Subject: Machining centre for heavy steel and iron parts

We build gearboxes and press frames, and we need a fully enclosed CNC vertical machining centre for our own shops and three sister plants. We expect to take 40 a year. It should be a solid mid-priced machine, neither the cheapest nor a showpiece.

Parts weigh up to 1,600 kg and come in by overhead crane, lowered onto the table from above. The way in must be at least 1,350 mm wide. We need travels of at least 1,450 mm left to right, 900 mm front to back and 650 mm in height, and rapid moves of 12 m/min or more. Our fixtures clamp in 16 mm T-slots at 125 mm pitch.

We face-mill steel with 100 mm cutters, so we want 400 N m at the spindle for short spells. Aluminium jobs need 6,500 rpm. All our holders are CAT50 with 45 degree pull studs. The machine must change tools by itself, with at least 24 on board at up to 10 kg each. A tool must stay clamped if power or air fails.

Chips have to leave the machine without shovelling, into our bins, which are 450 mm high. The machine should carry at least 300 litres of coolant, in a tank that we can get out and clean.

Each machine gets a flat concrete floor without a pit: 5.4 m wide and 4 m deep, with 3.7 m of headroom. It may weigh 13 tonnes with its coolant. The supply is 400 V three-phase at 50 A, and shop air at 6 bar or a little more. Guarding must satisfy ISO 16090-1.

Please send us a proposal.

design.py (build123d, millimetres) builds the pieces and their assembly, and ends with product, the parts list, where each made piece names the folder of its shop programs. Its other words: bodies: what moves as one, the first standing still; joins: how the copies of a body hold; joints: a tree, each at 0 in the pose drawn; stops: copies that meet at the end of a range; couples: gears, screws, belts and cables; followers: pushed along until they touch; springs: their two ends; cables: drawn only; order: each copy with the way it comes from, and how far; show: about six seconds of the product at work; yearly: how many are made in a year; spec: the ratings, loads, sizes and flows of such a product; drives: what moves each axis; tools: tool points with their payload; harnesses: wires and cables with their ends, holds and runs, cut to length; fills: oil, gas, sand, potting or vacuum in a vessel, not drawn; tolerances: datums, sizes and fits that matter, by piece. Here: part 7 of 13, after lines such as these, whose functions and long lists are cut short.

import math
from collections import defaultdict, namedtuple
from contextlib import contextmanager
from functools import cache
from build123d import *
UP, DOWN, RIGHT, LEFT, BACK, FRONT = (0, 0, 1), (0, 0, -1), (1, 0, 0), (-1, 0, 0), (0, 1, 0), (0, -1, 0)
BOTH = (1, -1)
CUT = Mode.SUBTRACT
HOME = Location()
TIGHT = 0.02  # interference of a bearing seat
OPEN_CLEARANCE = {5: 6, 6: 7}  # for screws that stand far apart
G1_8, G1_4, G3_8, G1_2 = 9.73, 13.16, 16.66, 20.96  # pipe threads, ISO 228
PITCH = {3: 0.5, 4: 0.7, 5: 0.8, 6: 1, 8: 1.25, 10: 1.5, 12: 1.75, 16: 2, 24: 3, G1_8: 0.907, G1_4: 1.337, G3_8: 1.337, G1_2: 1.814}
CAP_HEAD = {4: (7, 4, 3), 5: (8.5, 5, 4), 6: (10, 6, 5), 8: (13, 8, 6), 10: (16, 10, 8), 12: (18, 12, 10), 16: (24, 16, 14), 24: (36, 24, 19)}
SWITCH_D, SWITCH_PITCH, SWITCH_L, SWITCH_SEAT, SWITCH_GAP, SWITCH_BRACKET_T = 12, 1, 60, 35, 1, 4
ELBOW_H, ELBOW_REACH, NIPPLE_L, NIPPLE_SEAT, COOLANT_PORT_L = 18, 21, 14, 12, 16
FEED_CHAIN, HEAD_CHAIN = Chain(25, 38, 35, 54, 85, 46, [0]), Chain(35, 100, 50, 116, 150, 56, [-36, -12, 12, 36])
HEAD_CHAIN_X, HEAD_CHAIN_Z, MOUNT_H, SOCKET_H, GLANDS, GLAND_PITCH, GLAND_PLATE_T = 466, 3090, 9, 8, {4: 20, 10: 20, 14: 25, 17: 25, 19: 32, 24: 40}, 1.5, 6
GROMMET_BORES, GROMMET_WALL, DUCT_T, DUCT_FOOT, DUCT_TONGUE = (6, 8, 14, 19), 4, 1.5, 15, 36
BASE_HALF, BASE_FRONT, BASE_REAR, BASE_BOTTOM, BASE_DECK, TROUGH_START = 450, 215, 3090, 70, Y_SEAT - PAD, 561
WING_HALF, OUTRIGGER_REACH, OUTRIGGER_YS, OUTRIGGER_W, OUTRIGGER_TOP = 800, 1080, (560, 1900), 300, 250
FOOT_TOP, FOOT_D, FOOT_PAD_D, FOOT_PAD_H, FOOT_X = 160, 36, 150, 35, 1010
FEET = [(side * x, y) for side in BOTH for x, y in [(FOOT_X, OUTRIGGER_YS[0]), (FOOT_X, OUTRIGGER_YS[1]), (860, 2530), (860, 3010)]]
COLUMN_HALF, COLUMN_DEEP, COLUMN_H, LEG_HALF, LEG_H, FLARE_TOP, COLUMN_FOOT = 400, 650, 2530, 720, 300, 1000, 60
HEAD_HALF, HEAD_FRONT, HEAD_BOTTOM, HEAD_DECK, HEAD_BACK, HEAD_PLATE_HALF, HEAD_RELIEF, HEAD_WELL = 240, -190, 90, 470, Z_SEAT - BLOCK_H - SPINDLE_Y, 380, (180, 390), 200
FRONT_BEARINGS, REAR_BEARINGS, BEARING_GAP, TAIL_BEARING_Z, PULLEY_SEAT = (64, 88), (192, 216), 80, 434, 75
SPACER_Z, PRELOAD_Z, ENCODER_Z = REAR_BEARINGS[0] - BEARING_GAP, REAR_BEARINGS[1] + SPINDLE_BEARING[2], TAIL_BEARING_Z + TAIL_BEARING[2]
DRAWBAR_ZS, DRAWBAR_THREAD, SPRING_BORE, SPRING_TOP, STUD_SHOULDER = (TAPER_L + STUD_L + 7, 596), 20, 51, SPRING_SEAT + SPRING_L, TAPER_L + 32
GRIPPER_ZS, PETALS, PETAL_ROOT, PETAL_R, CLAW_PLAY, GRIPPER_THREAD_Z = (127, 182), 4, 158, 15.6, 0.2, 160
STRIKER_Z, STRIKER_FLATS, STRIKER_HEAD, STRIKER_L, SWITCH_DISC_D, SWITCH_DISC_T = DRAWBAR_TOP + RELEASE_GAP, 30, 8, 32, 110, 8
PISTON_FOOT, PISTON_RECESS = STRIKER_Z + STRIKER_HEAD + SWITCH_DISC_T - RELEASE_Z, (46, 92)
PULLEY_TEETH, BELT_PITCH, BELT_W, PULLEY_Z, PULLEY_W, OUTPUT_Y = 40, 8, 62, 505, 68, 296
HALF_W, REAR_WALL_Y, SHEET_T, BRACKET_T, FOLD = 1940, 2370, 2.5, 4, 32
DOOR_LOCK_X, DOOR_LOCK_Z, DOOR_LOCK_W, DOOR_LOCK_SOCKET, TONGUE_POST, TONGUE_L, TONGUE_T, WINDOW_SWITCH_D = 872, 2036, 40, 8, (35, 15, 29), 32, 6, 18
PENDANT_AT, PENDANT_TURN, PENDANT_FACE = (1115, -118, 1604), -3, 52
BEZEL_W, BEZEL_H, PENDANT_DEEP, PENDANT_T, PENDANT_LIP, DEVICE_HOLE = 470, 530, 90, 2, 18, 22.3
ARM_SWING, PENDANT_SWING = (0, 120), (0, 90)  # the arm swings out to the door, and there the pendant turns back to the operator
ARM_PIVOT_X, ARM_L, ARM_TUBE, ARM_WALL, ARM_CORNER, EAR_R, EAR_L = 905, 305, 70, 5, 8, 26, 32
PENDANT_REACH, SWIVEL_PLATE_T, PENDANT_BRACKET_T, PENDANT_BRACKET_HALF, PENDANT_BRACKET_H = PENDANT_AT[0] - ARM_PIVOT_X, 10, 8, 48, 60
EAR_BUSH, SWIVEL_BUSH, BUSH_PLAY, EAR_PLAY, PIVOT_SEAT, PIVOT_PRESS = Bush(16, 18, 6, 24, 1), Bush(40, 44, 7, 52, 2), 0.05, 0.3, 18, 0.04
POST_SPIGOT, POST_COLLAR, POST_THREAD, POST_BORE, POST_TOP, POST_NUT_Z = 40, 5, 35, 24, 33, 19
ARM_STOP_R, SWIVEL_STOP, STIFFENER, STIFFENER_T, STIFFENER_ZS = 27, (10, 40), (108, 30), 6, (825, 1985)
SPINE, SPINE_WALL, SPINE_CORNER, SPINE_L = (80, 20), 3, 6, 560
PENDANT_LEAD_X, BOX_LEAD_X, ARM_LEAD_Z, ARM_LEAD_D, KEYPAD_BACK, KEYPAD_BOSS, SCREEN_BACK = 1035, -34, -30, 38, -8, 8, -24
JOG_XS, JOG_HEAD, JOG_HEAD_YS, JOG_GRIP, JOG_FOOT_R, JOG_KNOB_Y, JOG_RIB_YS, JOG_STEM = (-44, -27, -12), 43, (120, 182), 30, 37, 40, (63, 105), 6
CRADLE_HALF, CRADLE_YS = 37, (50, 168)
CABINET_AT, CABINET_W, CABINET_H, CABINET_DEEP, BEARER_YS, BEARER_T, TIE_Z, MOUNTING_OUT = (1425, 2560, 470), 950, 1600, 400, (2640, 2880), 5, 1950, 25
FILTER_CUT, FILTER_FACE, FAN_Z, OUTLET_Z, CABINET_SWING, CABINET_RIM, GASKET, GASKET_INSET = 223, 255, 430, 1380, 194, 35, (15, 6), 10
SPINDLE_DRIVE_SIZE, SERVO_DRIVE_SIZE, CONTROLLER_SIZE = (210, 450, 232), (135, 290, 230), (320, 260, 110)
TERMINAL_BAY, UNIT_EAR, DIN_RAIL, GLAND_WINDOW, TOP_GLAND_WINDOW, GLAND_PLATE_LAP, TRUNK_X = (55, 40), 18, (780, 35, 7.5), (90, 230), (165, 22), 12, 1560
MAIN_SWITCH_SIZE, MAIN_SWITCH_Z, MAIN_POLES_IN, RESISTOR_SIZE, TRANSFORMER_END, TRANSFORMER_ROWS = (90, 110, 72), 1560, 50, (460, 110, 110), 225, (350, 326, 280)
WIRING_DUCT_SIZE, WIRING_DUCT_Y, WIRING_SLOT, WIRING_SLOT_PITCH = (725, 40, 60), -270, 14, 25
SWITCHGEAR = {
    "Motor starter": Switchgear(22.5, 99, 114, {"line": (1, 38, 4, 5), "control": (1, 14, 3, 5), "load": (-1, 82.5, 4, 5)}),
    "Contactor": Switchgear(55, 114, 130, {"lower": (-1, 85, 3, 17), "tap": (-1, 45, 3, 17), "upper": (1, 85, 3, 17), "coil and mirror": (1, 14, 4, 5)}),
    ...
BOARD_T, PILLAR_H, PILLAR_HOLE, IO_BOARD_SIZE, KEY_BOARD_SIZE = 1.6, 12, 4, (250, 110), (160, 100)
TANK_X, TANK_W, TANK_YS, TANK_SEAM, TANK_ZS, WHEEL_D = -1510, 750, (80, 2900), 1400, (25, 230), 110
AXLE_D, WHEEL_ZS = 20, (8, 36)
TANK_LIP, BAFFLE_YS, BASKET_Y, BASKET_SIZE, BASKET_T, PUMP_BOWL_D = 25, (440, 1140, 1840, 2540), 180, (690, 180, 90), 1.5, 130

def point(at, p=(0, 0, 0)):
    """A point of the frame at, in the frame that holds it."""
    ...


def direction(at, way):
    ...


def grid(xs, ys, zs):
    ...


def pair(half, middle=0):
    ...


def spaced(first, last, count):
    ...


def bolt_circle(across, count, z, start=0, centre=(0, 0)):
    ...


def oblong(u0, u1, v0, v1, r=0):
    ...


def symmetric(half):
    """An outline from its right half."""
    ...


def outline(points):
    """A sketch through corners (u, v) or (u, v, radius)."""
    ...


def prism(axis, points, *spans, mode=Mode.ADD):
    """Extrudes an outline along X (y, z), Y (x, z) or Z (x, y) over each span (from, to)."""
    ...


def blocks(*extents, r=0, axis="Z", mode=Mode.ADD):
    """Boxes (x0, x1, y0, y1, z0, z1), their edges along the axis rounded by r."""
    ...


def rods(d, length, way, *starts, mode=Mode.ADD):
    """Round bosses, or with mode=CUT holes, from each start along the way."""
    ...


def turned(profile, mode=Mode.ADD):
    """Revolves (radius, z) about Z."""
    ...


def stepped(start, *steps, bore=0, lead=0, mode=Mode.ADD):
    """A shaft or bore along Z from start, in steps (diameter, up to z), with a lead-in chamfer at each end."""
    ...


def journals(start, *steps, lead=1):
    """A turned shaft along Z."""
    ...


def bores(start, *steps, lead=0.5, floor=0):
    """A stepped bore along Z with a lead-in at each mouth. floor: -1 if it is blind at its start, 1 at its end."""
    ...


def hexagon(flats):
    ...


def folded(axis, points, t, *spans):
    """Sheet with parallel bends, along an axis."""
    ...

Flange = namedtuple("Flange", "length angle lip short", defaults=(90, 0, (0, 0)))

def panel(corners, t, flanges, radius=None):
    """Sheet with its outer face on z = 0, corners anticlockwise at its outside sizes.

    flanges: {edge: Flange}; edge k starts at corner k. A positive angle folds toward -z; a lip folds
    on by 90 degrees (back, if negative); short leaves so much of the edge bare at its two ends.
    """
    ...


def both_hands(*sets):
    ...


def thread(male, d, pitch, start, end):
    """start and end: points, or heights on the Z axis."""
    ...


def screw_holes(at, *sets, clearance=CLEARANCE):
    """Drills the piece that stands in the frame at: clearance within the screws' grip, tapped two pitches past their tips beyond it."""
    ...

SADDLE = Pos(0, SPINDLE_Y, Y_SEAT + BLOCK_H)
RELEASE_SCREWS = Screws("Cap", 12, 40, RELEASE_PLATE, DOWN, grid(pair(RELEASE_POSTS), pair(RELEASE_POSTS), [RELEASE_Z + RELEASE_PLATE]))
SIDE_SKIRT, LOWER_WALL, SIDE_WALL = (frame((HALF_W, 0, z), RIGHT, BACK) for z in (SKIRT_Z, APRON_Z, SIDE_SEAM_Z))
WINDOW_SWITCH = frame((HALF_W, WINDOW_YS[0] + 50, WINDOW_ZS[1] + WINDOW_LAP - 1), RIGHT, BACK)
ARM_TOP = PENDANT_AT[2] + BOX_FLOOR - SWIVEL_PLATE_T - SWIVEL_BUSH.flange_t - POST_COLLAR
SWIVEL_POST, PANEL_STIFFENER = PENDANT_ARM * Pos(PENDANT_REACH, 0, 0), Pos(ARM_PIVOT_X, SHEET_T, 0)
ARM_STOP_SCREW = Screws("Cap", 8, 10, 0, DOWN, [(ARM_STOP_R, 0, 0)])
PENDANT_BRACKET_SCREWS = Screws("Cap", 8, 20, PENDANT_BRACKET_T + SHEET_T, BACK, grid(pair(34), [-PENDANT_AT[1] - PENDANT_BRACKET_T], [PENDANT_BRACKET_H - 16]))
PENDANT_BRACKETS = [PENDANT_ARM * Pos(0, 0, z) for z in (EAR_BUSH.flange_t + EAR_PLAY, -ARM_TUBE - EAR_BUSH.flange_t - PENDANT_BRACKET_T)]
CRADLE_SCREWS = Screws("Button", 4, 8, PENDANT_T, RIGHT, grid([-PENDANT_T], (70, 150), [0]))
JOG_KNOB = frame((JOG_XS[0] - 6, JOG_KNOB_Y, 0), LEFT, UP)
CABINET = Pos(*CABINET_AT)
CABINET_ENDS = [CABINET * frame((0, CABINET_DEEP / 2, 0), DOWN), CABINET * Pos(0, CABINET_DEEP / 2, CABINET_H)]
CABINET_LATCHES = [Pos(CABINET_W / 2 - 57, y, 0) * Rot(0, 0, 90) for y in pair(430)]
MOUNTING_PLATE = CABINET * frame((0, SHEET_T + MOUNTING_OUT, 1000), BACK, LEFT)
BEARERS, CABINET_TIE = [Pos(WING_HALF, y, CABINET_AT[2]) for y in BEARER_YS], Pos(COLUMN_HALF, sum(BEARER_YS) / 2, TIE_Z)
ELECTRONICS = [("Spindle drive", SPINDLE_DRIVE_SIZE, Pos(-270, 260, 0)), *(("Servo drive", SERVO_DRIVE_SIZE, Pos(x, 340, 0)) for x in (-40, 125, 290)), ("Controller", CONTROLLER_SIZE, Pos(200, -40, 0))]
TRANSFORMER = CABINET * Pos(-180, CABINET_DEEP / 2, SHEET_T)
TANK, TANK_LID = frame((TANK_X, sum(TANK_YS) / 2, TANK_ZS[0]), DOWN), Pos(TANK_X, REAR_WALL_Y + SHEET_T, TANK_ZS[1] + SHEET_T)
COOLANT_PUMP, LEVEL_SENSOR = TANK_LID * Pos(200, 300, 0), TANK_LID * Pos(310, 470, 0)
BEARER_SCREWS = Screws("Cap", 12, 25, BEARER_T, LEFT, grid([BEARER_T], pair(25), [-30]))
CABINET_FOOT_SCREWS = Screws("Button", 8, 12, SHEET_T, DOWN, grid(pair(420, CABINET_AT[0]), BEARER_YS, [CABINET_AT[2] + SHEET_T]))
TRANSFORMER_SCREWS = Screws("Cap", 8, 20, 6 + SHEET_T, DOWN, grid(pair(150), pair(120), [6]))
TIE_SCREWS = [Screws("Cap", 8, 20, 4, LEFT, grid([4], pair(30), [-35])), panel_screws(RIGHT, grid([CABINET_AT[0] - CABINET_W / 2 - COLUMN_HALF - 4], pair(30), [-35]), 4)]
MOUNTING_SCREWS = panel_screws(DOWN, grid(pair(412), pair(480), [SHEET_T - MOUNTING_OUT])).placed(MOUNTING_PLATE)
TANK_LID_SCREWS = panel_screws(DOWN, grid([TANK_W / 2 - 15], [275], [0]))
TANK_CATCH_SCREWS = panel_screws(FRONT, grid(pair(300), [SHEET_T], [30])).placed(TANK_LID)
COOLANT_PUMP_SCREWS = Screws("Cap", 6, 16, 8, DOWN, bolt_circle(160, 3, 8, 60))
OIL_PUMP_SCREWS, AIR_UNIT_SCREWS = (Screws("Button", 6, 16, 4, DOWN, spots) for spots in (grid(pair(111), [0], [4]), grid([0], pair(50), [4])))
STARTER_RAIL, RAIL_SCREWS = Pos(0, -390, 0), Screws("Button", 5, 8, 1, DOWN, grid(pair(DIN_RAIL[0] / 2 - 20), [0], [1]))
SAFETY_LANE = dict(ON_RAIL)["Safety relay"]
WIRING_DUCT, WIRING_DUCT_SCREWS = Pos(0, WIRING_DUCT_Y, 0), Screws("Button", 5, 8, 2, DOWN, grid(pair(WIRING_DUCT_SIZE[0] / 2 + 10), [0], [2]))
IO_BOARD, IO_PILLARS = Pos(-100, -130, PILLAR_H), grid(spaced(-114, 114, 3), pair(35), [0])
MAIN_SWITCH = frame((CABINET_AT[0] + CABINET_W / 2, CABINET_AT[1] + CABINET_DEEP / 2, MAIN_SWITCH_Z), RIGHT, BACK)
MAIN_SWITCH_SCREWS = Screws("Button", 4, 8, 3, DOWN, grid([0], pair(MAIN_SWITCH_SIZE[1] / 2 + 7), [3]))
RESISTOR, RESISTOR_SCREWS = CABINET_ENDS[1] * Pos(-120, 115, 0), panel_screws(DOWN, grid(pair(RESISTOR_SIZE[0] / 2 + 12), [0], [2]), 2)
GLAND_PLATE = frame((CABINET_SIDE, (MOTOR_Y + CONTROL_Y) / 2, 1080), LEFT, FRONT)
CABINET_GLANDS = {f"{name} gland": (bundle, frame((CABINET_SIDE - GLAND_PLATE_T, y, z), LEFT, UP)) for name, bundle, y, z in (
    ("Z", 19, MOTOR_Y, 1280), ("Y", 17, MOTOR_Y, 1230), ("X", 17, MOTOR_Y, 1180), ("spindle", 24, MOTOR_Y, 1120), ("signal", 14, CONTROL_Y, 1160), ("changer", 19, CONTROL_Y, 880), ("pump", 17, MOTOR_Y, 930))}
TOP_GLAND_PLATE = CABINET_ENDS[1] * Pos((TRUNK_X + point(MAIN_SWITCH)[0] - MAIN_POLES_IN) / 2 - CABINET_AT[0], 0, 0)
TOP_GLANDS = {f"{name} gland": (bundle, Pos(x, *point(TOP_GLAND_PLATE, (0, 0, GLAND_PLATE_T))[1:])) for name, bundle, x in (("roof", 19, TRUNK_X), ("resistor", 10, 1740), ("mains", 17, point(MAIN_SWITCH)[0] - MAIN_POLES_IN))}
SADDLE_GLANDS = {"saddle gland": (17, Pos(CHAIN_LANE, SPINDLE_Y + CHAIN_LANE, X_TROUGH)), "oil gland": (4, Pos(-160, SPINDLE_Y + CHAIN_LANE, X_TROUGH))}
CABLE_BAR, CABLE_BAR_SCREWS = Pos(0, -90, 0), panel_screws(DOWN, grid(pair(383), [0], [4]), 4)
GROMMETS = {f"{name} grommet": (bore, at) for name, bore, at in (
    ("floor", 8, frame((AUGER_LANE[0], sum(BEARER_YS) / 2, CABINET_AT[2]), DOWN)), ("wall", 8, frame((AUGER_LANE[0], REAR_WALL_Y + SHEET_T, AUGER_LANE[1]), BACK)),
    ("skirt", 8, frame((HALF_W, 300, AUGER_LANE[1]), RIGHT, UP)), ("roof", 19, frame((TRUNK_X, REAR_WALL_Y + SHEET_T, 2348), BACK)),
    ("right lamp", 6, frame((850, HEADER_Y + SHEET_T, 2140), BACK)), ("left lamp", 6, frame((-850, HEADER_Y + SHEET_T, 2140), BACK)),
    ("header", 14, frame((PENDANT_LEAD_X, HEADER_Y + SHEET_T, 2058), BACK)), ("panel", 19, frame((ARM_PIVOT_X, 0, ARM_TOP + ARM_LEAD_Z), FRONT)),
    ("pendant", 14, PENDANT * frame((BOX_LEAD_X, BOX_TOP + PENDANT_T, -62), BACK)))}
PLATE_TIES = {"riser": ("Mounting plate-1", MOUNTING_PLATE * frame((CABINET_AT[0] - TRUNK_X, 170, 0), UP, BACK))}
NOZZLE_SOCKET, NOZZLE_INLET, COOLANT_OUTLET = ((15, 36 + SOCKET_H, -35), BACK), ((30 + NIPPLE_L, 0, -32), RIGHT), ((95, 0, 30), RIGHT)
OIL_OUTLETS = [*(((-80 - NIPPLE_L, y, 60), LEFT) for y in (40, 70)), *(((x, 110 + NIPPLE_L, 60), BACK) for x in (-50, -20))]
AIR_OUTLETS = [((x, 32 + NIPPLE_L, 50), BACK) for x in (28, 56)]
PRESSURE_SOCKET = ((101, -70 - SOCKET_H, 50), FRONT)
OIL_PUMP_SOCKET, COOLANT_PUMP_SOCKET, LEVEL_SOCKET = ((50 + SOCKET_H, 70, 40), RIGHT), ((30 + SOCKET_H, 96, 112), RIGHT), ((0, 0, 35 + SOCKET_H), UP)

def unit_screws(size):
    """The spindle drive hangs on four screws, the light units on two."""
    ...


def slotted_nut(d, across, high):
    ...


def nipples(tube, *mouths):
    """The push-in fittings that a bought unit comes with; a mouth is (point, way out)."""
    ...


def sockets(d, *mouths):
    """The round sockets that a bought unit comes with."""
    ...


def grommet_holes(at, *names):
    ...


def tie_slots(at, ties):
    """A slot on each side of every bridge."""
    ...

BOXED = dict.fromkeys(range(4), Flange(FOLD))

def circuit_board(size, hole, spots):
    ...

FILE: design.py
def make_pendant_spine():  # welded on the swivel plate and up the backs of box and case, it takes a blow on the stop button
    wide, deep = SPINE
    with BuildPart() as spine:
        blocks((*pair(wide / 2), 0, deep, 0, SPINE_L), r=SPINE_CORNER)
        blocks((*pair(wide / 2 - SPINE_WALL), SPINE_WALL, deep - SPINE_WALL, 0, SPINE_L), r=SPINE_CORNER - SPINE_WALL, mode=CUT)
    return spine.part


def make_pendant_arm():  # its root is cut back to two ears, between which the cables come in
    half = ARM_TUBE / 2
    ears = [(ARM_L, half), (EAR_L, half), (EAR_L, EAR_R, 8), (-EAR_R, EAR_R, EAR_R)]
    with BuildPart() as arm:
        blocks((-EAR_R, ARM_L, *pair(half), -ARM_TUBE, 0), r=ARM_CORNER, axis="X")
        blocks((-EAR_R, ARM_L, *pair(half - ARM_WALL), ARM_WALL - ARM_TUBE, -ARM_WALL), r=ARM_CORNER - ARM_WALL, axis="X", mode=CUT)
        prism("Z", [*ears, *((x, -y, *r) for x, y, *r in ears[::-1])], (-ARM_TUBE, 0), mode=Mode.INTERSECT)
        rods(EAR_BUSH.across - TIGHT, ARM_TUBE, DOWN, (0, 0, 0), mode=CUT)
        rods(POST_SPIGOT, ARM_WALL, DOWN, (PENDANT_REACH, 0, 0), mode=CUT)
        rods(ARM_STOP_SCREW.d, ARM_WALL, DOWN, *ARM_STOP_SCREW.spots, mode=CUT)
    return arm.part


def make_swivel_post():  # welded in the arm; the pendant turns on it, and the cables rise through it
    with BuildPart() as post:
        journals(-ARM_WALL, (POST_SPIGOT - 0.1, 0), (SWIVEL_BUSH.flange, POST_COLLAR), (SWIVEL_BUSH.bore - BUSH_PLAY, POST_NUT_Z - 0.5), (POST_THREAD - 2.4, POST_NUT_Z + 2.5), (POST_THREAD, POST_TOP), lead=0.5)
        bores(-ARM_WALL, (POST_BORE, POST_TOP), lead=2)
    return post.part


def flanged_bush(bush):
    """From under its flange."""
    with BuildPart() as plain:
        stepped(bush.flange_t - bush.length, (bush.across, 0), (bush.flange, bush.flange_t), bore=bush.bore, lead=0.3)
    return plain.part


def make_ear_bush():
    return flanged_bush(EAR_BUSH)


def make_swivel_bush():
    return flanged_bush(SWIVEL_BUSH)


def make_lock_nut_m35():  # squeezes the bushes' flanges, so that the pendant stays as it is turned
    return slotted_nut(POST_THREAD, SWIVEL_BUSH.flange, 12)


def make_panel_stiffener():  # welded behind the front panel, it takes the screws of the pendant's brackets
    wide, deep = STIFFENER
    with BuildPart() as angle:
        folded("Z", [(wide / 2, 0), (-wide / 2, 0), (-wide / 2, deep)], STIFFENER_T, STIFFENER_ZS)
        rods(ARM_LEAD_D, STIFFENER_T, BACK, (0, 0, ARM_TOP + ARM_LEAD_Z), mode=CUT)
        screw_holes(PANEL_STIFFENER, *(PENDANT_BRACKET_SCREWS.placed(at) for at in PENDANT_BRACKETS))
    return angle.part


def make_pendant_bracket():  # one over the arm, one under it
    wall, half, lead_z = -PENDANT_AT[1], PENDANT_BRACKET_HALF, ARM_TOP + ARM_LEAD_Z - point(PENDANT_BRACKETS[1])[2]
    with BuildPart() as bracket:
        folded("X", [(wall, PENDANT_BRACKET_H), (wall, 0), (-half, 0)], PENDANT_BRACKET_T, pair(half))
        prism("Z", symmetric([(half, -half, half), (half, wall)]), (0, PENDANT_BRACKET_H), mode=Mode.INTERSECT)
        blocks((*pair(ARM_LEAD_D / 2), wall - PENDANT_BRACKET_T, wall, lead_z - ARM_LEAD_D / 2, 2 * PENDANT_BRACKET_H), r=ARM_LEAD_D / 2, axis="Y", mode=CUT)  # clears the grommet
        rods(PIVOT_SEAT + TIGHT, PENDANT_BRACKET_T, UP, (0, 0, 0), mode=CUT)
        with BuildSketch():  # the stop's slot
            SlotArc(Edge.make_circle(ARM_STOP_R, start_angle=0.5 - ARM_SWING[1], end_angle=-0.5 - ARM_SWING[0]), CAP_HEAD[ARM_STOP_SCREW.d][0] + 0.6)
        extrude(amount=PENDANT_BRACKET_T, mode=CUT)
        screw_holes(HOME, PENDANT_BRACKET_SCREWS)
    return bracket.part


def make_pivot_pin():  # pressed in its bracket
    with BuildPart() as pin:
        journals(-PENDANT_BRACKET_T - EAR_BUSH.length - 1, (EAR_BUSH.bore - BUSH_PLAY, 0.3 - PENDANT_BRACKET_T), (PIVOT_SEAT + TIGHT + PIVOT_PRESS, 0), (21, 3), lead=0.5)
    return pin.part


def make_jog_cradle():  # a channel; a finger on each cheek carries the handle's head, and its tip keeps it there
    (face, _, back), shoulder = JOG_XS, JOG_HEAD_YS[0]
    tip = face - 4.5
    cheek = [(0, CRADLE_YS[0]), (0, CRADLE_YS[1]), (back + 0.5, CRADLE_YS[1], 3), (back + 0.5, shoulder), (face - 0.5, shoulder), (face - 0.5, shoulder + 7, 1), (tip, shoulder + 7, 2),
             (tip, shoulder - 7, 5), (back + 0.5, shoulder - 9, 5), (back + 0.5, CRADLE_YS[0], 3)]
    with BuildPart() as cradle:
        folded("Y", [(tip, CRADLE_HALF), (0, CRADLE_HALF), (0, -CRADLE_HALF), (tip, -CRADLE_HALF)], PENDANT_T, CRADLE_YS)
        prism("Z", cheek, pair(CRADLE_HALF), mode=Mode.INTERSECT)
        screw_holes(HOME, CRADLE_SCREWS)
    return cradle.part


def flutes(across, count, z0, z1):
    rods(0.6 * math.pi * across / count, z1 - z0, UP, *bolt_circle(1.04 * across, count, z0), mode=CUT)

def make_jog_handle():  # a wide head, a ribbed waist and a round foot, in two shells
    (face, seam, back), (shoulder, top), foot = JOG_XS, JOG_HEAD_YS, JOG_KNOB_Y - JOG_FOOT_R
    waist = JOG_KNOB_Y + math.sqrt(JOG_FOOT_R ** 2 - JOG_GRIP ** 2)
    with BuildPart() as handle:
        with BuildSketch(Plane.YZ.offset(face)) as plan:
            add(outline([(y, z, r) for z, y, r in symmetric([(JOG_GRIP, JOG_KNOB_Y, 0), (JOG_GRIP, shoulder, 2), (JOG_HEAD, shoulder, 5.5), (JOG_HEAD, top, 12)])]))
            with Locations((JOG_KNOB_Y, 0)):
                Circle(JOG_FOOT_R)
            fillet(plan.vertices().filter_by(lambda v: abs(v.X - waist) < 0.1), 12)
        extrude(amount=back - face)
        fillet(handle.faces().filter_by(Axis.X).edges(), 4.5)
        with BuildSketch(Plane.YZ.offset(seam - 0.4)):  # the seam
            add(plan.sketch_local)
            offset(amount=-0.7, mode=CUT)
        extrude(amount=0.8, mode=CUT)
        blocks(*((seam - 8, seam + 8, *pair(1.2, y), *pair(JOG_GRIP + 1.5)) for y in spaced(*JOG_RIB_YS, 5)), r=1.2, axis="X")
        blocks((face, face + 1, shoulder + 14, top - 14, *pair(JOG_HEAD - 13)), r=3, axis="X", mode=CUT)  # display
        blocks(*((face - 1.5, face, *pair(5, y), *pair(6, z)) for _, y, z in grid([0], (88, 104), (-16, 0, 16))), r=2, axis="X")  # axis and step keys
        blocks((back, back + 3, 85, 110, -12, 12), r=5, axis="X")  # enabling switch
        rods(9, 12, FRONT, ((face + back) / 2, foot + 2, 0))  # the cord's sleeve
        with Locations(JOG_KNOB):  # the fluted ring under the knob
            stepped(-6, (45, 0))
            flutes(45, 20, -5, 0)
            stepped(-16, (JOG_STEM + 0.1, 0), mode=CUT)
    return handle.part


def make_jog_knob():
    with BuildPart() as knob:
        stepped(-15, (JOG_STEM, 0.3), (26, 13), (17, 26), lead=0.8)
        flutes(26, 12, 3, 13)
        flutes(17, 10, 13, 26)
    return knob.part


# ---------------------------------------------------------------- Cabinet and services

def make_cabinet_bearer():  # its corners are welded shut
    length = CABINET_AT[0] + CABINET_W / 2 - WING_HALF
    with BuildPart() as bearer:
        panel(oblong(0, length, *pair(60)), BEARER_T, {0: Flange(105), 2: Flange(105), 3: Flange(115)})
        screw_holes(BEARERS[0], BEARER_SCREWS.placed(BEARERS[0]), CABINET_FOOT_SCREWS, TRANSFORMER_SCREWS.placed(TRANSFORMER))
    return bearer.part


def make_cabinet_tie():
    with BuildPart() as tie:
        panel(oblong(0, CABINET_AT[0] - CABINET_W / 2 - COLUMN_HALF, -70, 70), BRACKET_T, dict.fromkeys(range(4), Flange(55)))
        screw_holes(HOME, *TIE_SCREWS)
    return tie.part


def make_cabinet_shell():
    half = CABINET_W / 2
    with BuildPart() as shell:
        folded("Z", [(half - CABINET_RIM, CABINET_DEEP), (half, CABINET_DEEP), (half, 0), (-half, 0), (-half, CABINET_DEEP), (CABINET_RIM - half, CABINET_DEEP)], SHEET_T, (0, CABINET_H))
        blocks(*((half - SHEET_T, half, *pair(FILTER_CUT / 2, CABINET_DEEP / 2), *pair(FILTER_CUT / 2, z)) for z in (FAN_Z, OUTLET_Z)), r=3, axis="X", mode=CUT)
        with Locations(CABINET.inverse() * GLAND_PLATE):
            blocks((*pair(GLAND_WINDOW[0]), *pair(GLAND_WINDOW[1]), -SHEET_T, 0), r=10, mode=CUT)
        with Locations(CABINET.inverse() * MAIN_SWITCH):
            blocks((*pair(MAIN_SWITCH_SIZE[0] / 2 + 0.5), *pair(MAIN_SWITCH_SIZE[1] / 2 + 0.5), -SHEET_T, 0), r=3, mode=CUT)
        screw_holes(CABINET, MOUNTING_SCREWS, TIE_SCREWS[1].placed(CABINET_TIE), MAIN_SWITCH_SCREWS.placed(MAIN_SWITCH))
    return shell.part


def cabinet_end(at, *sets):  # its fold at the door lies flush with the shell's rims, for the gasket
    side, bare = direction(at, BACK)[1], CABINET_RIM - 3 * SHEET_T + 0.2
    with BuildPart() as end:
        panel(oblong(*pair(CABINET_W / 2 - SHEET_T), *sorted((side * CABINET_DEEP / 2, side * (SHEET_T - CABINET_DEEP / 2)))), SHEET_T, {**BOXED, 2 if side > 0 else 0: Flange(FOLD, short=(bare, bare))})
        screw_holes(at, *sets)
    return end.part


def make_cabinet_floor():
    with BuildPart() as floor:
        add(cabinet_end(CABINET_ENDS[0], CABINET_FOOT_SCREWS, TRANSFORMER_SCREWS.placed(TRANSFORMER)))
        grommet_holes(CABINET_ENDS[0], "floor")
    return floor.part


def gland_plate(at, window, glands):
    with BuildPart() as plate:
        blocks((*pair(window[0] + GLAND_PLATE_LAP), *pair(window[1] + GLAND_PLATE_LAP), 0, GLAND_PLATE_T), r=10)
        for bundle, seat in glands.values():
            rods(GLANDS[bundle], GLAND_PLATE_T, DOWN, point(at.inverse() * seat), mode=CUT)
    return plate.part


def make_gland_plate():
    return gland_plate(GLAND_PLATE, GLAND_WINDOW, CABINET_GLANDS)


def make_top_gland_plate():
    return gland_plate(TOP_GLAND_PLATE, TOP_GLAND_WINDOW, TOP_GLANDS)


def make_cabinet_top():
    with BuildPart() as top:
        add(cabinet_end(CABINET_ENDS[1], RESISTOR_SCREWS.placed(RESISTOR)))
        with Locations(CABINET_ENDS[1].inverse() * TOP_GLAND_PLATE):
            blocks((*pair(TOP_GLAND_WINDOW[0]), *pair(TOP_GLAND_WINDOW[1]), -SHEET_T, 0), r=10, mode=CUT)
    return top.part


def make_cabinet_door():
    with BuildPart() as door:
        panel(oblong(*pair(CABINET_W / 2 + 9), *pair(CABINET_H / 2 + 6)), SHEET_T, dict.fromkeys(range(4), Flange(22)))
        rods(22.5, SHEET_T, DOWN, *map(point, CABINET_LATCHES), mode=CUT)
    return door.part


def make_cabinet_gasket():  # drawn free; the door squeezes it to 3.8
    wide, thick = GASKET
    with BuildPart() as gasket:
        for inset, mode in ((GASKET_INSET, Mode.ADD), (GASKET_INSET + wide, CUT)):
            blocks((*pair(CABINET_W / 2 - inset), *pair(CABINET_H / 2 - inset), -SHEET_T - thick, -SHEET_T), r=4, mode=mode)
    return gasket.part


def make_mounting_plate():
    low = SHEET_T - MOUNTING_OUT
    with BuildPart() as plate:
        folded("Y", [(-425, low), (-395, low), (-395, 0), (395, 0), (395, low), (425, low)], SHEET_T, pair(540))
        screw_holes(MOUNTING_PLATE, MOUNTING_SCREWS)
        tie_slots(MOUNTING_PLATE, PLATE_TIES)
        rods(4, SHEET_T, DOWN, *(point(IO_BOARD, (x, y, -PILLAR_H)) for x, y, _ in IO_PILLARS), mode=CUT)
        screw_holes(HOME, RAIL_SCREWS.placed(STARTER_RAIL), WIRING_DUCT_SCREWS.placed(WIRING_DUCT), CABLE_BAR_SCREWS.placed(CABLE_BAR), *(unit_screws(size).placed(at) for _, size, at in ELECTRONICS))
    return plate.part


def make_cable_bar():  # the motor cables are tied to it under their drives
    with BuildPart() as bar:
        folded("Y", [(-394, 4), (-368, 4), (-368, 198), (368, 198), (368, 4), (394, 4)], BRACKET_T, pair(12.5))
        blocks(*((*pair(3, x), -6, 6, 190, 210) for lane in (SAFETY_LANE, *(point(at)[0] for _, _, at in ELECTRONICS[:-1])) for x in pair(10, lane)), mode=CUT)  # two slots for each tie
        screw_holes(HOME, CABLE_BAR_SCREWS)
    return bar.part


def electronics(size):
    wide, high, deep = size
    with BuildPart() as unit:
        blocks((*pair(wide / 2), *pair(high / 2), 0, 3), (*pair(wide / 2), *pair(high / 2 - UNIT_EAR), 0, deep), r=3)
        blocks(*((*pair(3, x), *pair(high / 2), 8, 0.3 * deep) for x in spaced(*pair(wide / 2 - 12), 9)), (*pair(wide / 2 - 10), -high / 2, TERMINAL_BAY[0] - high / 2, deep - TERMINAL_BAY[1], deep), mode=CUT)  # heat sink, terminal bay
        screw_holes(HOME, unit_screws(size))
    return unit.part


def make_spindle_drive():
    return electronics(SPINDLE_DRIVE_SIZE)


def make_servo_drive():
    return electronics(SERVO_DRIVE_SIZE)


def make_controller():
    return electronics(CONTROLLER_SIZE)


def make_din_rail():  # top hat rail 35 x 7.5, EN 60715
    length, wide, high = DIN_RAIL
    with BuildPart() as rail:
        folded("X", [(-wide / 2, high), (-12.5, high), (-12.5, 1), (12.5, 1), (12.5, high), (wide / 2, high)], 1, pair(length / 2))
        screw_holes(HOME, RAIL_SCREWS)
    return rail.part


def make_switchgear(name):  # its foot snaps on a 35 rail, EN 60715
    wide, high, deep, rows = SWITCHGEAR[name]
    shoulder = deep - 16
    with BuildPart() as unit:
        prism("X", symmetric([(DIN_RAIL[1] / 2, 0), (DIN_RAIL[1] / 2, -1), (16.5, -1), (18, -4), (high / 2, -4), (high / 2, shoulder), (high / 2 - 16, shoulder), (high / 2 - 16, deep)]), pair(wide / 2))
        for side, z, poles, pitch in rows.values():
            xs = [pitch * (k - (poles - 1) / 2) for k in range(poles)]
            rods(min(0.7 * pitch, 8), 1, (0, -side, 0), *grid(xs, [side * high / 2], [z]), mode=CUT)  # wire entries
            if z == max(other[1] for other in rows.values() if other[0] == side):
                rods(min(0.7 * pitch, 7), 4, DOWN, *grid(xs, [side * (high / 2 - 8)], [shoulder]), mode=CUT)  # clamp screws
        if name.endswith("breaker"):
            prism("X", [(-4, deep), (8, deep), (14, deep + 9, 1), (9, deep + 11, 1)], pair(wide / 2 - 3))  # toggle
        else:
            blocks((*pair(wide / 2 - 4), *pair(high / 2 - 22), deep - 1, deep), r=2, mode=CUT)
    return unit.part


def make_wiring_duct():
    length, wide, high = WIRING_DUCT_SIZE
    with BuildPart() as duct:
        blocks((*pair(length / 2), *pair(wide / 2), 0, high), (*pair(length / 2 + 20), -12, 12, 0, 2))
        blocks((*pair(length / 2), *pair(wide / 2 - 1.5), 2, high - 2), mode=CUT)
        blocks(*((*pair(WIRING_SLOT / 2, x), *pair(wide / 2), 8, high - 5) for x in spaced(*pair((length - WIRING_SLOT_PITCH) / 2), length // WIRING_SLOT_PITCH)), mode=CUT)
        screw_holes(HOME, WIRING_DUCT_SCREWS, clearance=OPEN_CLEARANCE)
    return duct.part


def make_input_and_output_board():
    return circuit_board(IO_BOARD_SIZE, PILLAR_HOLE, IO_PILLARS)


def make_board_pillar():  # from the board's underside
    with BuildPart() as pillar:
        stepped(-PILLAR_H - 4, (4, -PILLAR_H))
        prism("Z", hexagon(8), (-PILLAR_H, 0))
        turned([(0, 0), (PILLAR_HOLE / 2 - 0.05, 0), (PILLAR_HOLE / 2 - 0.05, BOARD_T), (PILLAR_HOLE / 2 + 0.35, BOARD_T), (1.4, BOARD_T + 4), (0, BOARD_T + 4)])
        blocks((-0.7, 0.7, -5, 5, -6, BOARD_T + 4), mode=CUT)
    return pillar.part


def make_main_switch():
    wide, high, deep = MAIN_SWITCH_SIZE
    with BuildPart() as switch:
        blocks((*pair(wide / 2), *pair(high / 2), -deep, 0), (*pair(wide / 2 + 14), *pair(high / 2 + 14), 0, 3), r=4)
        stepped(3, (76, 12))
        stepped(-25, (10.1, 12), mode=CUT)
        screw_holes(HOME, MAIN_SWITCH_SCREWS)
    return switch.part


def make_main_switch_knob():
    with BuildPart() as knob:
        stepped(-24, (10, 12.2), (64, 20), lead=1)
        prism("X", [(-32, 19), (42, 19), (42, 30, 4), (20, 40, 6), (-32, 40, 6)], pair(7))
        rods(8, 14, RIGHT, *grid([-7], (-18, -4, 10), [30]), mode=CUT)  # for three padlocks
    return knob.part


def make_braking_resistor():
    length, wide, high = RESISTOR_SIZE
    with BuildPart() as resistor:
        blocks((*pair(length / 2), *pair(wide / 2), 0, high), (*pair(length / 2 + 24), *pair(wide / 2), 0, 2))
        blocks((*pair(length / 2 - 2), *pair(wide / 2 - 1.5), 2, high - 1.5), mode=CUT)
        for ys, zs in ((pair(wide / 2), (20, high - 15)), (pair(wide / 2 - 15), (high - 2, high))):  # vents
            blocks(*((*pair(3, x), *ys, *zs) for x in spaced(*pair(length / 2 - 30), 21)), mode=CUT)
        rods(50, length, RIGHT, (-length / 2, 0, high / 2))
        screw_holes(HOME, RESISTOR_SCREWS)
    return resistor.part


def filter_unit(deep):
    with BuildPart() as unit:
        blocks((*pair(FILTER_FACE / 2), *pair(FILTER_FACE / 2), 0, 3), (*pair(FILTER_CUT / 2 - 0.5), *pair(FILTER_CUT / 2 - 0.5), -25, 8), r=5)
        blocks(*((-100, 100, *pair(5, y), -25, 8) for y in spaced(-90, 90, 11)), mode=CUT)  # louvres
        if deep:
            stepped(-deep, (180, -25), bore=170)
            stepped(-deep, (70, -25))
        for side in BOTH:  # catches behind the wall
            prism("Y", [(side * (FILTER_CUT / 2 + x), z) for x, z in ((-1, -SHEET_T), (0.7, -SHEET_T), (-1, -14))], *(pair(15, y) for y in pair(70)))
    return unit.part


def make_filter_fan():
    return filter_unit(100)


def make_outlet_filter():
    return filter_unit(0)


def make_transformer():
    with BuildPart() as transformer:
        blocks((-190, 190, -45, 45, 0, 330), *((*pair(20, x), -135, 135, 0, 6) for x in pair(150)))
        blocks(*((*pair(60, x), -85, 85, 70, 260) for x in (-135, 0, 135)), r=25)
        blocks((180, TRANSFORMER_END, -45, 45, TRANSFORMER_ROWS[-1] - 14, TRANSFORMER_ROWS[0] + 14))  # terminals
        screw_holes(HOME, TRANSFORMER_SCREWS)
    return transformer.part


def tank_length(*ys):  # floor and sides; two lengths are butt-welded
    with BuildPart() as tank:
        panel(oblong(*pair(TANK_W / 2), *sorted(sum(TANK_YS) / 2 - y for y in ys)), SHEET_T, dict.fromkeys((1, 3), Flange(TANK_ZS[1] - TANK_ZS[0], lip=TANK_LIP)))
        screw_holes(TANK, *(s.placed(TANK_LID) for s in both_hands(TANK_LID_SCREWS)))
    return tank.part


def make_coolant_tank():
    return tank_length(TANK_SEAM, TANK_YS[1])


def make_tank_front():
    return tank_length(TANK_YS[0], TANK_SEAM)


def make_tank_end():
    with BuildPart() as end:
        prism("Y", symmetric([(TANK_W / 2, 0, 2 * SHEET_T), (TANK_W / 2, TANK_ZS[1] - TANK_ZS[0])]), (0, SHEET_T))
    return end.part


def make_tank_baffle():  # ties floor and walls; fines settle behind it, and its slots screen the pump
    half, high = TANK_W / 2 - SHEET_T, TANK_ZS[1] - TANK_ZS[0] - 3 * SHEET_T
    with BuildPart() as baffle:
        prism("Y", symmetric([(half, SHEET_T, SHEET_T), (half, high, 2)]), (0, SHEET_T))
        blocks(*((*pair(1.5, x), 0, SHEET_T, 35, high - 25) for x in spaced(*pair(half - 50), 27)), mode=CUT)
    return baffle.part


def make_chip_basket():  # hangs on the tank's rims under the trough's drain; it slides back on them and lifts out through the left skirt
    wide, long, deep = BASKET_SIZE
    with BuildPart() as basket:
        panel(oblong(*pair(wide / 2), *pair(long / 2)), BASKET_T, {**dict.fromkeys((0, 2), Flange(deep - 5)), **dict.fromkeys((1, 3), Flange(deep, lip=-TANK_LIP))})
        blocks(*((*pair(0.8, x), *pair(33, y), -BASKET_T, 0) for x in spaced(*pair(wide / 2 - 30), 36) for y in pair(39)), mode=CUT)
        blocks((*pair(wide), -45, 45, 14 - deep, 38 - deep), r=12, axis="X", mode=CUT)  # hand holds
    return basket.part


def make_level_sensor():
    with BuildPart() as sensor:
        stepped(-190, (12, -75), (18, -45), (12, -12), (G1_2, 0), (24, LEVEL_SOCKET[0][2] - SOCKET_H))
        prism("Z", hexagon(27), (0, 8))
        sockets(12, LEVEL_SOCKET)
    return sensor.part


def make_tank_lid():  # lies on the tank's rims, its folds clear of the walls
    with BuildPart() as lid:
        panel(oblong(*pair(TANK_W / 2 + 2 * SHEET_T), SHEET_T, TANK_YS[1] - REAR_WALL_Y + 2 * SHEET_T), SHEET_T, {**BOXED, 0: Flange(45, -90)})
        for d, at in ((PUMP_BOWL_D + 4, COOLANT_PUMP), (G1_2, LEVEL_SENSOR)):
            rods(d, SHEET_T, DOWN, point(TANK_LID.inverse() * at), mode=CUT)
        screw_holes(HOME, *both_hands(TANK_LID_SCREWS))
        screw_holes(TANK_LID, TANK_CATCH_SCREWS, COOLANT_PUMP_SCREWS.placed(COOLANT_PUMP))
    return lid.part


def make_tank_axle():
    with BuildPart() as axle:
        stepped(0, (50, WHEEL_ZS[0] - 0.2), (AXLE_D - 0.1, WHEEL_ZS[1] + 0.2), (30, 40), lead=1)
    return axle.part


def make_tank_wheel():
    with BuildPart() as wheel:
        stepped(WHEEL_ZS[0], (WHEEL_D, WHEEL_ZS[1]), bore=AXLE_D, lead=2)
        for face in WHEEL_ZS:
            turned(oblong(20, WHEEL_D / 2 - 7, *pair(11, face), 4), CUT)
    return wheel.part


def make_coolant_pump():
    with BuildPart() as pump:
        stepped(-180, (PUMP_BOWL_D, -125), (70, 0), (180, 8), (110, 70), (140, 300), lead=4)
        rods(38, COOLANT_OUTLET[0][0], LEFT, COOLANT_OUTLET[0])
        blocks((-30, 30, 55, 115, 80, 145), r=5)
        sockets(17, COOLANT_PUMP_SOCKET)
        rods(26.44, COOLANT_PORT_L, LEFT, COOLANT_OUTLET[0], mode=CUT)  # G3/4
        screw_holes(HOME, COOLANT_PUMP_SCREWS)
    return pump.part


def make_oil_pump():
    with BuildPart() as pump:
        blocks((-120, 120, -20, 20, 0, 4), r=5)
        blocks((-98, 98, -160, 0, 0, 140), (-80, 50, 0, 110, 0, 120), r=12, axis="Y")
        rods(34, 20, BACK, (74, 0, 90))  # filler
        nipples(4, *OIL_OUTLETS)
        sockets(17, OIL_PUMP_SOCKET)
        screw_holes(HOME, OIL_PUMP_SCREWS)
    return pump.part


def make_air_unit():  # in turn: lockable dump valve, filter and regulator, lubricator, soft start with the pressure switch
    with BuildPart() as unit:
        blocks((-12, 12, -62, 62, 0, 4), (-7, 7, -30, 30, 0, 20), (-135, 125, -32, 32, 15, 85), r=4)
        rods(54, 117, FRONT, *grid(pair(42), [-30], [50]))  # bowls
        rods(46, 70, BACK, (-42, 30, 50))
        rods(42, 23, UP, (-42, 0, 85))  # gauge
        rods(44, 14, BACK, (-106, 30, 50))
        blocks((-128, -84, 40, 66, 45, 55), r=4)  # the dump valve's knob
        rods(8, 10, UP, (-118, 55, 45), mode=CUT)  # for a padlock
        rods(30, 40, FRONT, (PRESSURE_SOCKET[0][0], -30, 50))
        sockets(12, PRESSURE_SOCKET)
        rods(G1_2, 14, RIGHT, (-135, 0, 50), mode=CUT)  # for the works' air
        for tube, mouth in zip((12, 6), AIR_OUTLETS):
            nipples(tube, mouth)
        screw_holes(HOME, AIR_UNIT_SCREWS)
    return unit.part


# ---------------------------------------------------------------- Parts list and build sheet

PLACES, BODIES, DRAGGED = defaultdict(list), defaultdict(list, frame=[]), defaultdict(dict)
ORDER, JOINS, JOINTS, STOPS, COUPLES, FOLLOWERS, SPRINGS, DRIVES, HARNESSES = ([] for _ in range(9))
BENCHES, CRANE_LIFT, HOLDERS = [ORDER], 1000, {}
LIGHT, DARK, IRON_PAINT = "#dadbd5 paint", "#484c4b paint", "#20262f paint"
IRON, SHEET_STEEL, STAINLESS, GEAR_STEEL = "cast iron GJL-300", "mild steel S235", "stainless steel 304", "case-hardening steel 20MnCr5"


def made(material, finish, *names, **more):
    return {name: {"folder": name.lower().replace(" ", "_"), "material": material, "finish": finish, **more} for name in names}


def bought(name, material, finish, grams, **more):
    return {"bought": name, "material": material, "finish": finish, "grams": grams, **more}


def copies(name, piece):
    return [piece.moved(at) for at in PLACES[name]]


def place(piece, at=HOME, body="frame"):
    """Enters one copy and gives its name."""
    PLACES[piece].append(at)
    BODIES[body].append(f"{piece}-{len(PLACES[piece])}")
    return BODIES[body][-1]


def step(names, way=None, travel=CRANE_LIFT, **how):
    """The next step of the order: these copies come in from that way."""
    BENCHES[-1].append({"put": list(names), **({"from": list(way), "travel": travel} if way else {}), **how})
    return names


def fit(piece, at=HOME, way=None, body="frame", **how):
    return step([place(piece, at, body)], way, **how)[0]


def fit_all(piece, places, way, body="frame", **how):
    return step([place(piece, at, body) for at in places], way, **how)


def fit_unit(parts, at, way, **how):
    """A bought unit, {piece: body}, in one step."""
    return step([place(piece, at, body) for piece, body in parts.items()], way, **how)


def screw_in(*sets, body="frame", reach=(), spare=2):
    """reach: further moves outward, where the screws sit under something."""
    for s in sets:
        name, out = f"{s.head} screw M{s.d}x{s.length}", tuple(-v for v in s.way)
        PIECES[name] = {"bought": f"{'ISO4762' if s.head == 'Cap' else 'ISO7380'} M{s.d}x{s.length}"}
        names, travel = [place(name, Plane(p, z_dir=out).location, body) for p in s.spots], s.length + s.sunk + spare
        if reach:
            step(names, path=[[v * travel for v in out], *map(list, reach)])
        else:
            step(names, out, travel)
    return names


@contextmanager
def aside(group, way, **how):
    """What is fitted within is built on the bench, and then comes in as one."""
    BENCHES.append([])
    yield
    steps = BENCHES.pop()
    BENCHES[-1].append({"group": group, "steps": steps})
    step(["@" + group], way, **how)


def join(how, first, *others):
    JOINS.extend([other, first, how] for other in others)


def joint(name, kind, on, moves, at, axis, span=None, **more):
    JOINTS.append({"name": name, "type": kind, "on": on, "moves": moves, "at": list(at), "axis": list(axis), **({"range": list(span)} if span else {}), **more})


def press_dowels(dowels, host, body="frame"):
    starts = [Plane(Vector(p) - Vector(dowels.way) * dowels.length / 2, z_dir=dowels.way).location for p in dowels.spots]
    join("press", host, *fit_all(f"Dowel {dowels.d}x{dowels.length}", starts, [-v for v in dowels.way], body, travel=dowels.length))


def fit_on(piece, at, body="frame", side=UP, travel=60):
    """A fitting, plug or switch that goes in along its own axis."""
    return fit(piece, at, direction(at, side), body, travel=travel)


def place_of(copy):
    piece, _, number = copy.rpartition("-")
    return PLACES[piece][int(number) - 1]


def fit_mounts(mounts, body="frame"):
    HOLDERS.update({name: fit_on("Tie mount", at, body, travel=30) for name, at in mounts.items()})


def fit_glands(glands, body="frame"):
    HOLDERS.update({name: fit_on(f"Gland {bundle}", at, body) for name, (bundle, at) in glands.items()})


def fit_grommets(*names, body="frame"):
    for name in (f"{name} grommet" for name in names):
        bore, at = GROMMETS[name]
        HOLDERS[name] = fit_on(f"Grommet {bore}", at, body, travel=30)


def fit_chain_end(carrier, moving, body):
    name = f"{carrier.name} chain {'moving' if moving else 'fixed'}"
    HOLDERS[name] = fit_on("Chain end" if carrier.chain is FEED_CHAIN else "Z chain end", carrier.ends()[moving], body)
    screw_in(carrier.screws()[moving], body=body)


def gland_threads(at, glands, deep):
    return [thread(False, GLANDS[bundle], GLAND_PITCH, *(point(at.inverse() * seat, (0, 0, z)) for z in (0, -deep))) for bundle, seat in glands.values()]


def window_switch_thread(side):
    x, y, _ = point(SIDE_WALL.inverse() * WINDOW_SWITCH)
    return thread(False, WINDOW_SWITCH_D, SWITCH_PITCH, (side * x, y, 0), (side * x, y, -SHEET_T))


PIECES = {
    **made(IRON, IRON_PAINT, "Base", threads=[thread(False, FOOT_D, 2, (x, y, BASE_BOTTOM), (x, y, FOOT_TOP)) for x, y in FEET]),
    **made(IRON, IRON_PAINT, "Saddle", threads=gland_threads(SADDLE, SADDLE_GLANDS, 30)),
    **made(IRON, IRON_PAINT, "Motor bracket", "Nut housing"),
    **made(IRON, DARK, "Column"),
    **made(IRON, "ground steel", "Table"),
    **made("steel C45", "blackened steel", "Levelling screw", threads=[thread(True, FOOT_D, 2, 15, 165)]),
    **made("steel C45", "blackened steel", "Levelling pad", "Thrust cap", "Thrust spacer"),
    **made("rubber PU", "black rubber", "Bumper"),
    **made(SHEET_STEEL, IRON_PAINT, "Table gutter"),
    **made(STAINLESS, "stainless steel", "Table apron"),
    "Levelling nut": bought("thin hexagon nut M36 x 2", "steel", "zinc steel", 220, threads=[thread(False, FOOT_D, 2, 0, 18)]),
    "Thrust bearing outer": bought("matched pair of angular contact bearings 7208 DB, 40 x 80 x 36, 40 deg", "bearing steel", "ground steel", 332),
    "Thrust bearing inner": bought("matched pair of angular contact bearings 7208 DB, 40 x 80 x 36, 40 deg", "bearing steel", "ground steel", 408),
    "Lock nut M40": bought("precision lock nut M40 x 1.5, 58 x 14, radial screws", "steel", "blackened steel", 143, threads=[thread(False, 40, 1.5, 0, 14)]),
    "Coupling": bought("bellows coupling 150 N m, 81 x 95, clamp hubs, bore 35", "aluminium", "aluminium", 957),
    "Servo case": bought("AC servo motor 180 flange, 4.4 kW, 1500 rpm, 400 V, plain shaft", "aluminium and steel", "black paint", 16200),
    "Servo shaft": bought("AC servo motor 180 flange, 4.4 kW, 1500 rpm, 400 V, plain shaft", "steel C45", "steel", 1800),
    "Brake servo case": bought("AC servo motor 180 flange, 7.5 kW, 1500 rpm, 400 V, plain shaft, brake", "aluminium and steel", "black paint", 33000),
    "Brake servo shaft": bought("AC servo motor 180 flange, 7.5 kW, 1500 rpm, 400 V, plain shaft, brake", "steel C45", "steel", 1800),
    "Screw support": bought("floating bearing block for a ball screw, bore 40, axis 60 high", "steel C45", "blackened steel", 3256),
    "Support bearing": bought("floating bearing block for a ball screw, bore 40, axis 60 high", "bearing steel", "ground steel", 372),
    **made(SHEET_STEEL, "zinc steel", "Home bracket", "Release bracket", "Switch disc", "Pulley flange", "Jaw cover", "Cable bar"),
    "Dowel 10x40": {"bought": "ISO2338 10x40"},
    "Dowel 16x60": {"bought": "ISO2338 16x60"},
    "Gallery plug": {"bought": "ISO4026 M6x6"},
    "Elbow": bought("swivelling push-in elbow G1/8 for tube 6", "brass", "chrome", 18, threads=[thread(True, G1_8, PITCH[G1_8], 0, -6)]),
    "Tie mount": bought("cable tie mount with stud M6", "PA6", "black plastic", 4, threads=[thread(True, 6, PITCH[6], 0, -9)]),
    **{f"Gland {bundle}": bought(f"split cable gland M{size} x 1.5 with a sealing insert for a bundle of {bundle}", "PA6", "black plastic", round(size ** 2 / 60), threads=[thread(True, size, GLAND_PITCH, 0, -GLAND_PLATE_T)]) for bundle, size in GLANDS.items()},
    **{f"Grommet {bore}": bought(f"split sealing grommet for a {bore + 2 * GROMMET_WALL} hole, bundle {bore}", "rubber NBR", "black rubber", round(bore / 3)) for bore in GROMMET_BORES},
    **{piece: bought(f"drag chain {chain.room_h} x {chain.room_w} inside, R {chain.radius}, with end brackets", "PA6-GF30", "black plastic", grams) for piece, chain, grams in (
        ("X chain", FEED_CHAIN, 900), ("Y chain", FEED_CHAIN, 680), ("Chain end", FEED_CHAIN, 45), ("Z chain", HEAD_CHAIN, 1500), ("Z chain end", HEAD_CHAIN, 85))},
    "Proximity switch": bought("inductive proximity switch M12 x 1 with nut, flush, 4 mm on all metals (factor 1), PNP, 24 V, M12 plug", "brass", "chrome", 28, threads=[thread(True, SWITCH_D, SWITCH_PITCH, 0, -42)]),
    "Oil manifold": bought("way oil metering manifold, five outlets of 0.1 cm3, tube 4", "aluminium", "aluminium", 280),
    **made(IRON, DARK, "Head", threads=[thread(False, 16, 2, (x, y, HEAD_DECK), (x, y, HEAD_DECK - 32)) for x, y, _ in RELEASE_SCREWS.spots]),
    **made(IRON, DARK, "Gear case", "Gear case lid"),
    **made(GEAR_STEEL, "ground steel", "Spindle shaft", threads=[thread(True, 90, 2, PRELOAD_Z + 2, PRELOAD_Z + 23), thread(True, PULLEY_SEAT, 2, PULLEY_Z + PULLEY_W + 2, PULLEY_Z + PULLEY_W + 22)]),
    **made(GEAR_STEEL, "ground steel", "Drive key", "Sliding cluster", "Sliding pinion", "Input cluster", "Index crank"),
    **made("alloy steel 42CrMo4", "ground steel", "Output shaft", threads=[thread(True, 40, 1.5, PULLEY_Z - 22, PULLEY_Z - 5)]),
    **made("alloy steel 42CrMo4", "ground steel", "Drawbar", threads=[thread(True, DRAWBAR_THREAD, 1.5, *zs) for zs in ((SPRING_TOP + 4, DRAWBAR_ZS[1]), (GRIPPER_THREAD_Z, GRIPPER_ZS[1] - 4))]),
    **made("alloy steel 42CrMo4", "blackened steel", "Drawbar nut", threads=[thread(False, DRAWBAR_THREAD, 1.5, 0, DRAWBAR_ZS[1] - SPRING_TOP + 3)]),
    **made("alloy steel 42CrMo4", "blackened steel", "Striker bolt", threads=[thread(True, 16, 2, STRIKER_HEAD + 4, STRIKER_HEAD + STRIKER_L)]),

    **made("alloy steel 42CrMo4", "blackened steel", "Jaw slide", "Lock pin", "Index wheel"),
    **made("steel C45", "ground steel", "Inner spacer", "Outer spacer"),
    **made("hardened shaft steel", "ground steel", "Fork guide"),
    **made("steel C45", "blackened steel", "Spindle housing", "Nose cap", "Rear cap", "Encoder wheel", "Spindle pulley", "Drive pulley", "Shift fork"),
    **made("aluminium 7075-T6", "aluminium", "Release piston", threads=[thread(False, 16, 2, PISTON_FOOT, PISTON_FOOT + STRIKER_L)]),
    **made("steel C45", "blackened steel", "Release post", threads=[thread(True, 16, 2, -28, -4)]),
    **made("aluminium 6061-T6", "aluminium", "Release cylinder", "Release lid"),
    "Fork ring": bought("bore circlip DIN 472 100 x 3, groove 103.5 x 3.15", "spring steel", "blackened steel", 42),
    **made("spring steel", "steel", "Return spring", "Jaw spring", "Lock spring"),
    **made(SHEET_STEEL, DARK, "Head cover", "Head cover lid", "Valve pod", "Valve pod end", "Valve pod back", "Chain driver", "Chain anchor"),
    "Spindle bearing outer": bought("matched pair of angular contact bearings 7018 DT, 90 x 140 x 48, 15 deg, P4", "bearing steel", "ground steel", 1036),
    "Spindle bearing inner": bought("matched pair of angular contact bearings 7018 DT, 90 x 140 x 48, 15 deg, P4", "bearing steel", "ground steel", 1264),
    **{f"Bearing {number} {ring}": bought(f"ball bearing {number}{kind}", "bearing steel", "ground steel", grams) for ring in ("outer", "inner") for number, kind, grams in (
        (6012, "-2Z C3, shielded, to 7500 rpm", 210), (6208, "-2Z C3, shielded, to 9000 rpm", 185), (6210, " C3, open, in oil to 10000 rpm", 230),
        (61914, ", 70 x 100 x 16, open, in oil to 8500 rpm", 175), (6212, "-2RS, sealed", 390))},
    "Lock nut M90": bought("precision lock nut M90 x 2, 120 x 20, radial screws", "steel", "blackened steel", 720, threads=[thread(False, 90, 2, 0, 20)]),
    "Lock nut M75": bought("precision lock nut M75 x 2, 98 x 18, radial screws", "steel", "blackened steel", 420, threads=[thread(False, PULLEY_SEAT, 2, 0, 18)]),
    "Tail bearing outer": bought("cylindrical roller bearing NU1016, 80 x 125 x 22, P5", "bearing steel", "ground steel", 720),
    "Tail bearing inner": bought("cylindrical roller bearing NU1016, 80 x 125 x 22, P5", "bearing steel", "ground steel", 270),
    "Encoder head": bought("gear tooth sensor for module 1, sine, cosine and reference mark, 5 V, M12 plug", "aluminium", "aluminium", 110),
    "Shaft seal": bought("rotary shaft seal 50 x 72 x 8", "rubber FKM", "black rubber", 20),
    "Drain plug": bought("magnetic screw plug G3/8 with seal", "steel", "zinc steel", 28, threads=[thread(True, G3_8, PITCH[G3_8], 0, -12)]),
    "Sight glass": bought("oil sight glass G1/2 with seal", "brass", "brass", 40, threads=[thread(True, G1_2, PITCH[G1_2], 0, -10)]),
    "Breather": bought("filler and breather plug G1/2", "aluminium", "aluminium", 45, threads=[thread(True, G1_2, PITCH[G1_2], 0, -12)]),
    "Gear oil pump": bought("gear pump with filter and pressure switch, 1 L/min, 24 V 30 W, tube 6", "aluminium and steel", "black paint", 2600),
    "Valve island": bought("air valve island on a field bus, six solenoid valves 24 V 2 W, six M12 inputs and outputs, purge regulator, oil and air mixer", "aluminium", "aluminium", 2900),
    "Exhaust valve": bought("quick exhaust valve G1/2 with silencer, tube 12", "aluminium", "aluminium", 260, threads=[thread(True, G1_2, PITCH[G1_2], 0, -12)]),
    "Rod bush": bought("wrapped plain bush 40 x 44 x 12, PTFE lined", "steel", "bronze", 24),
    "Lid seal": {"bought": "ORING 260x3", "material": "rubber NBR"},
    "Gripper": bought("four-petal gripper for CAT50 pull studs, 45 deg, 25 kN, thread M20 x 1.5", "steel", "ground steel", 240, threads=[thread(False, DRAWBAR_THREAD, 1.5, GRIPPER_ZS[1], GRIPPER_THREAD_Z)]),
    "Piston seal": {"bought": "ORING 241x5", "material": "rubber NBR"},
    "Disc spring stack": bought("stack of 112 disc springs DIN 2093 A50, nested in pairs, 398 free, 18 kN at 364", "spring steel", "blackened steel", 3845),
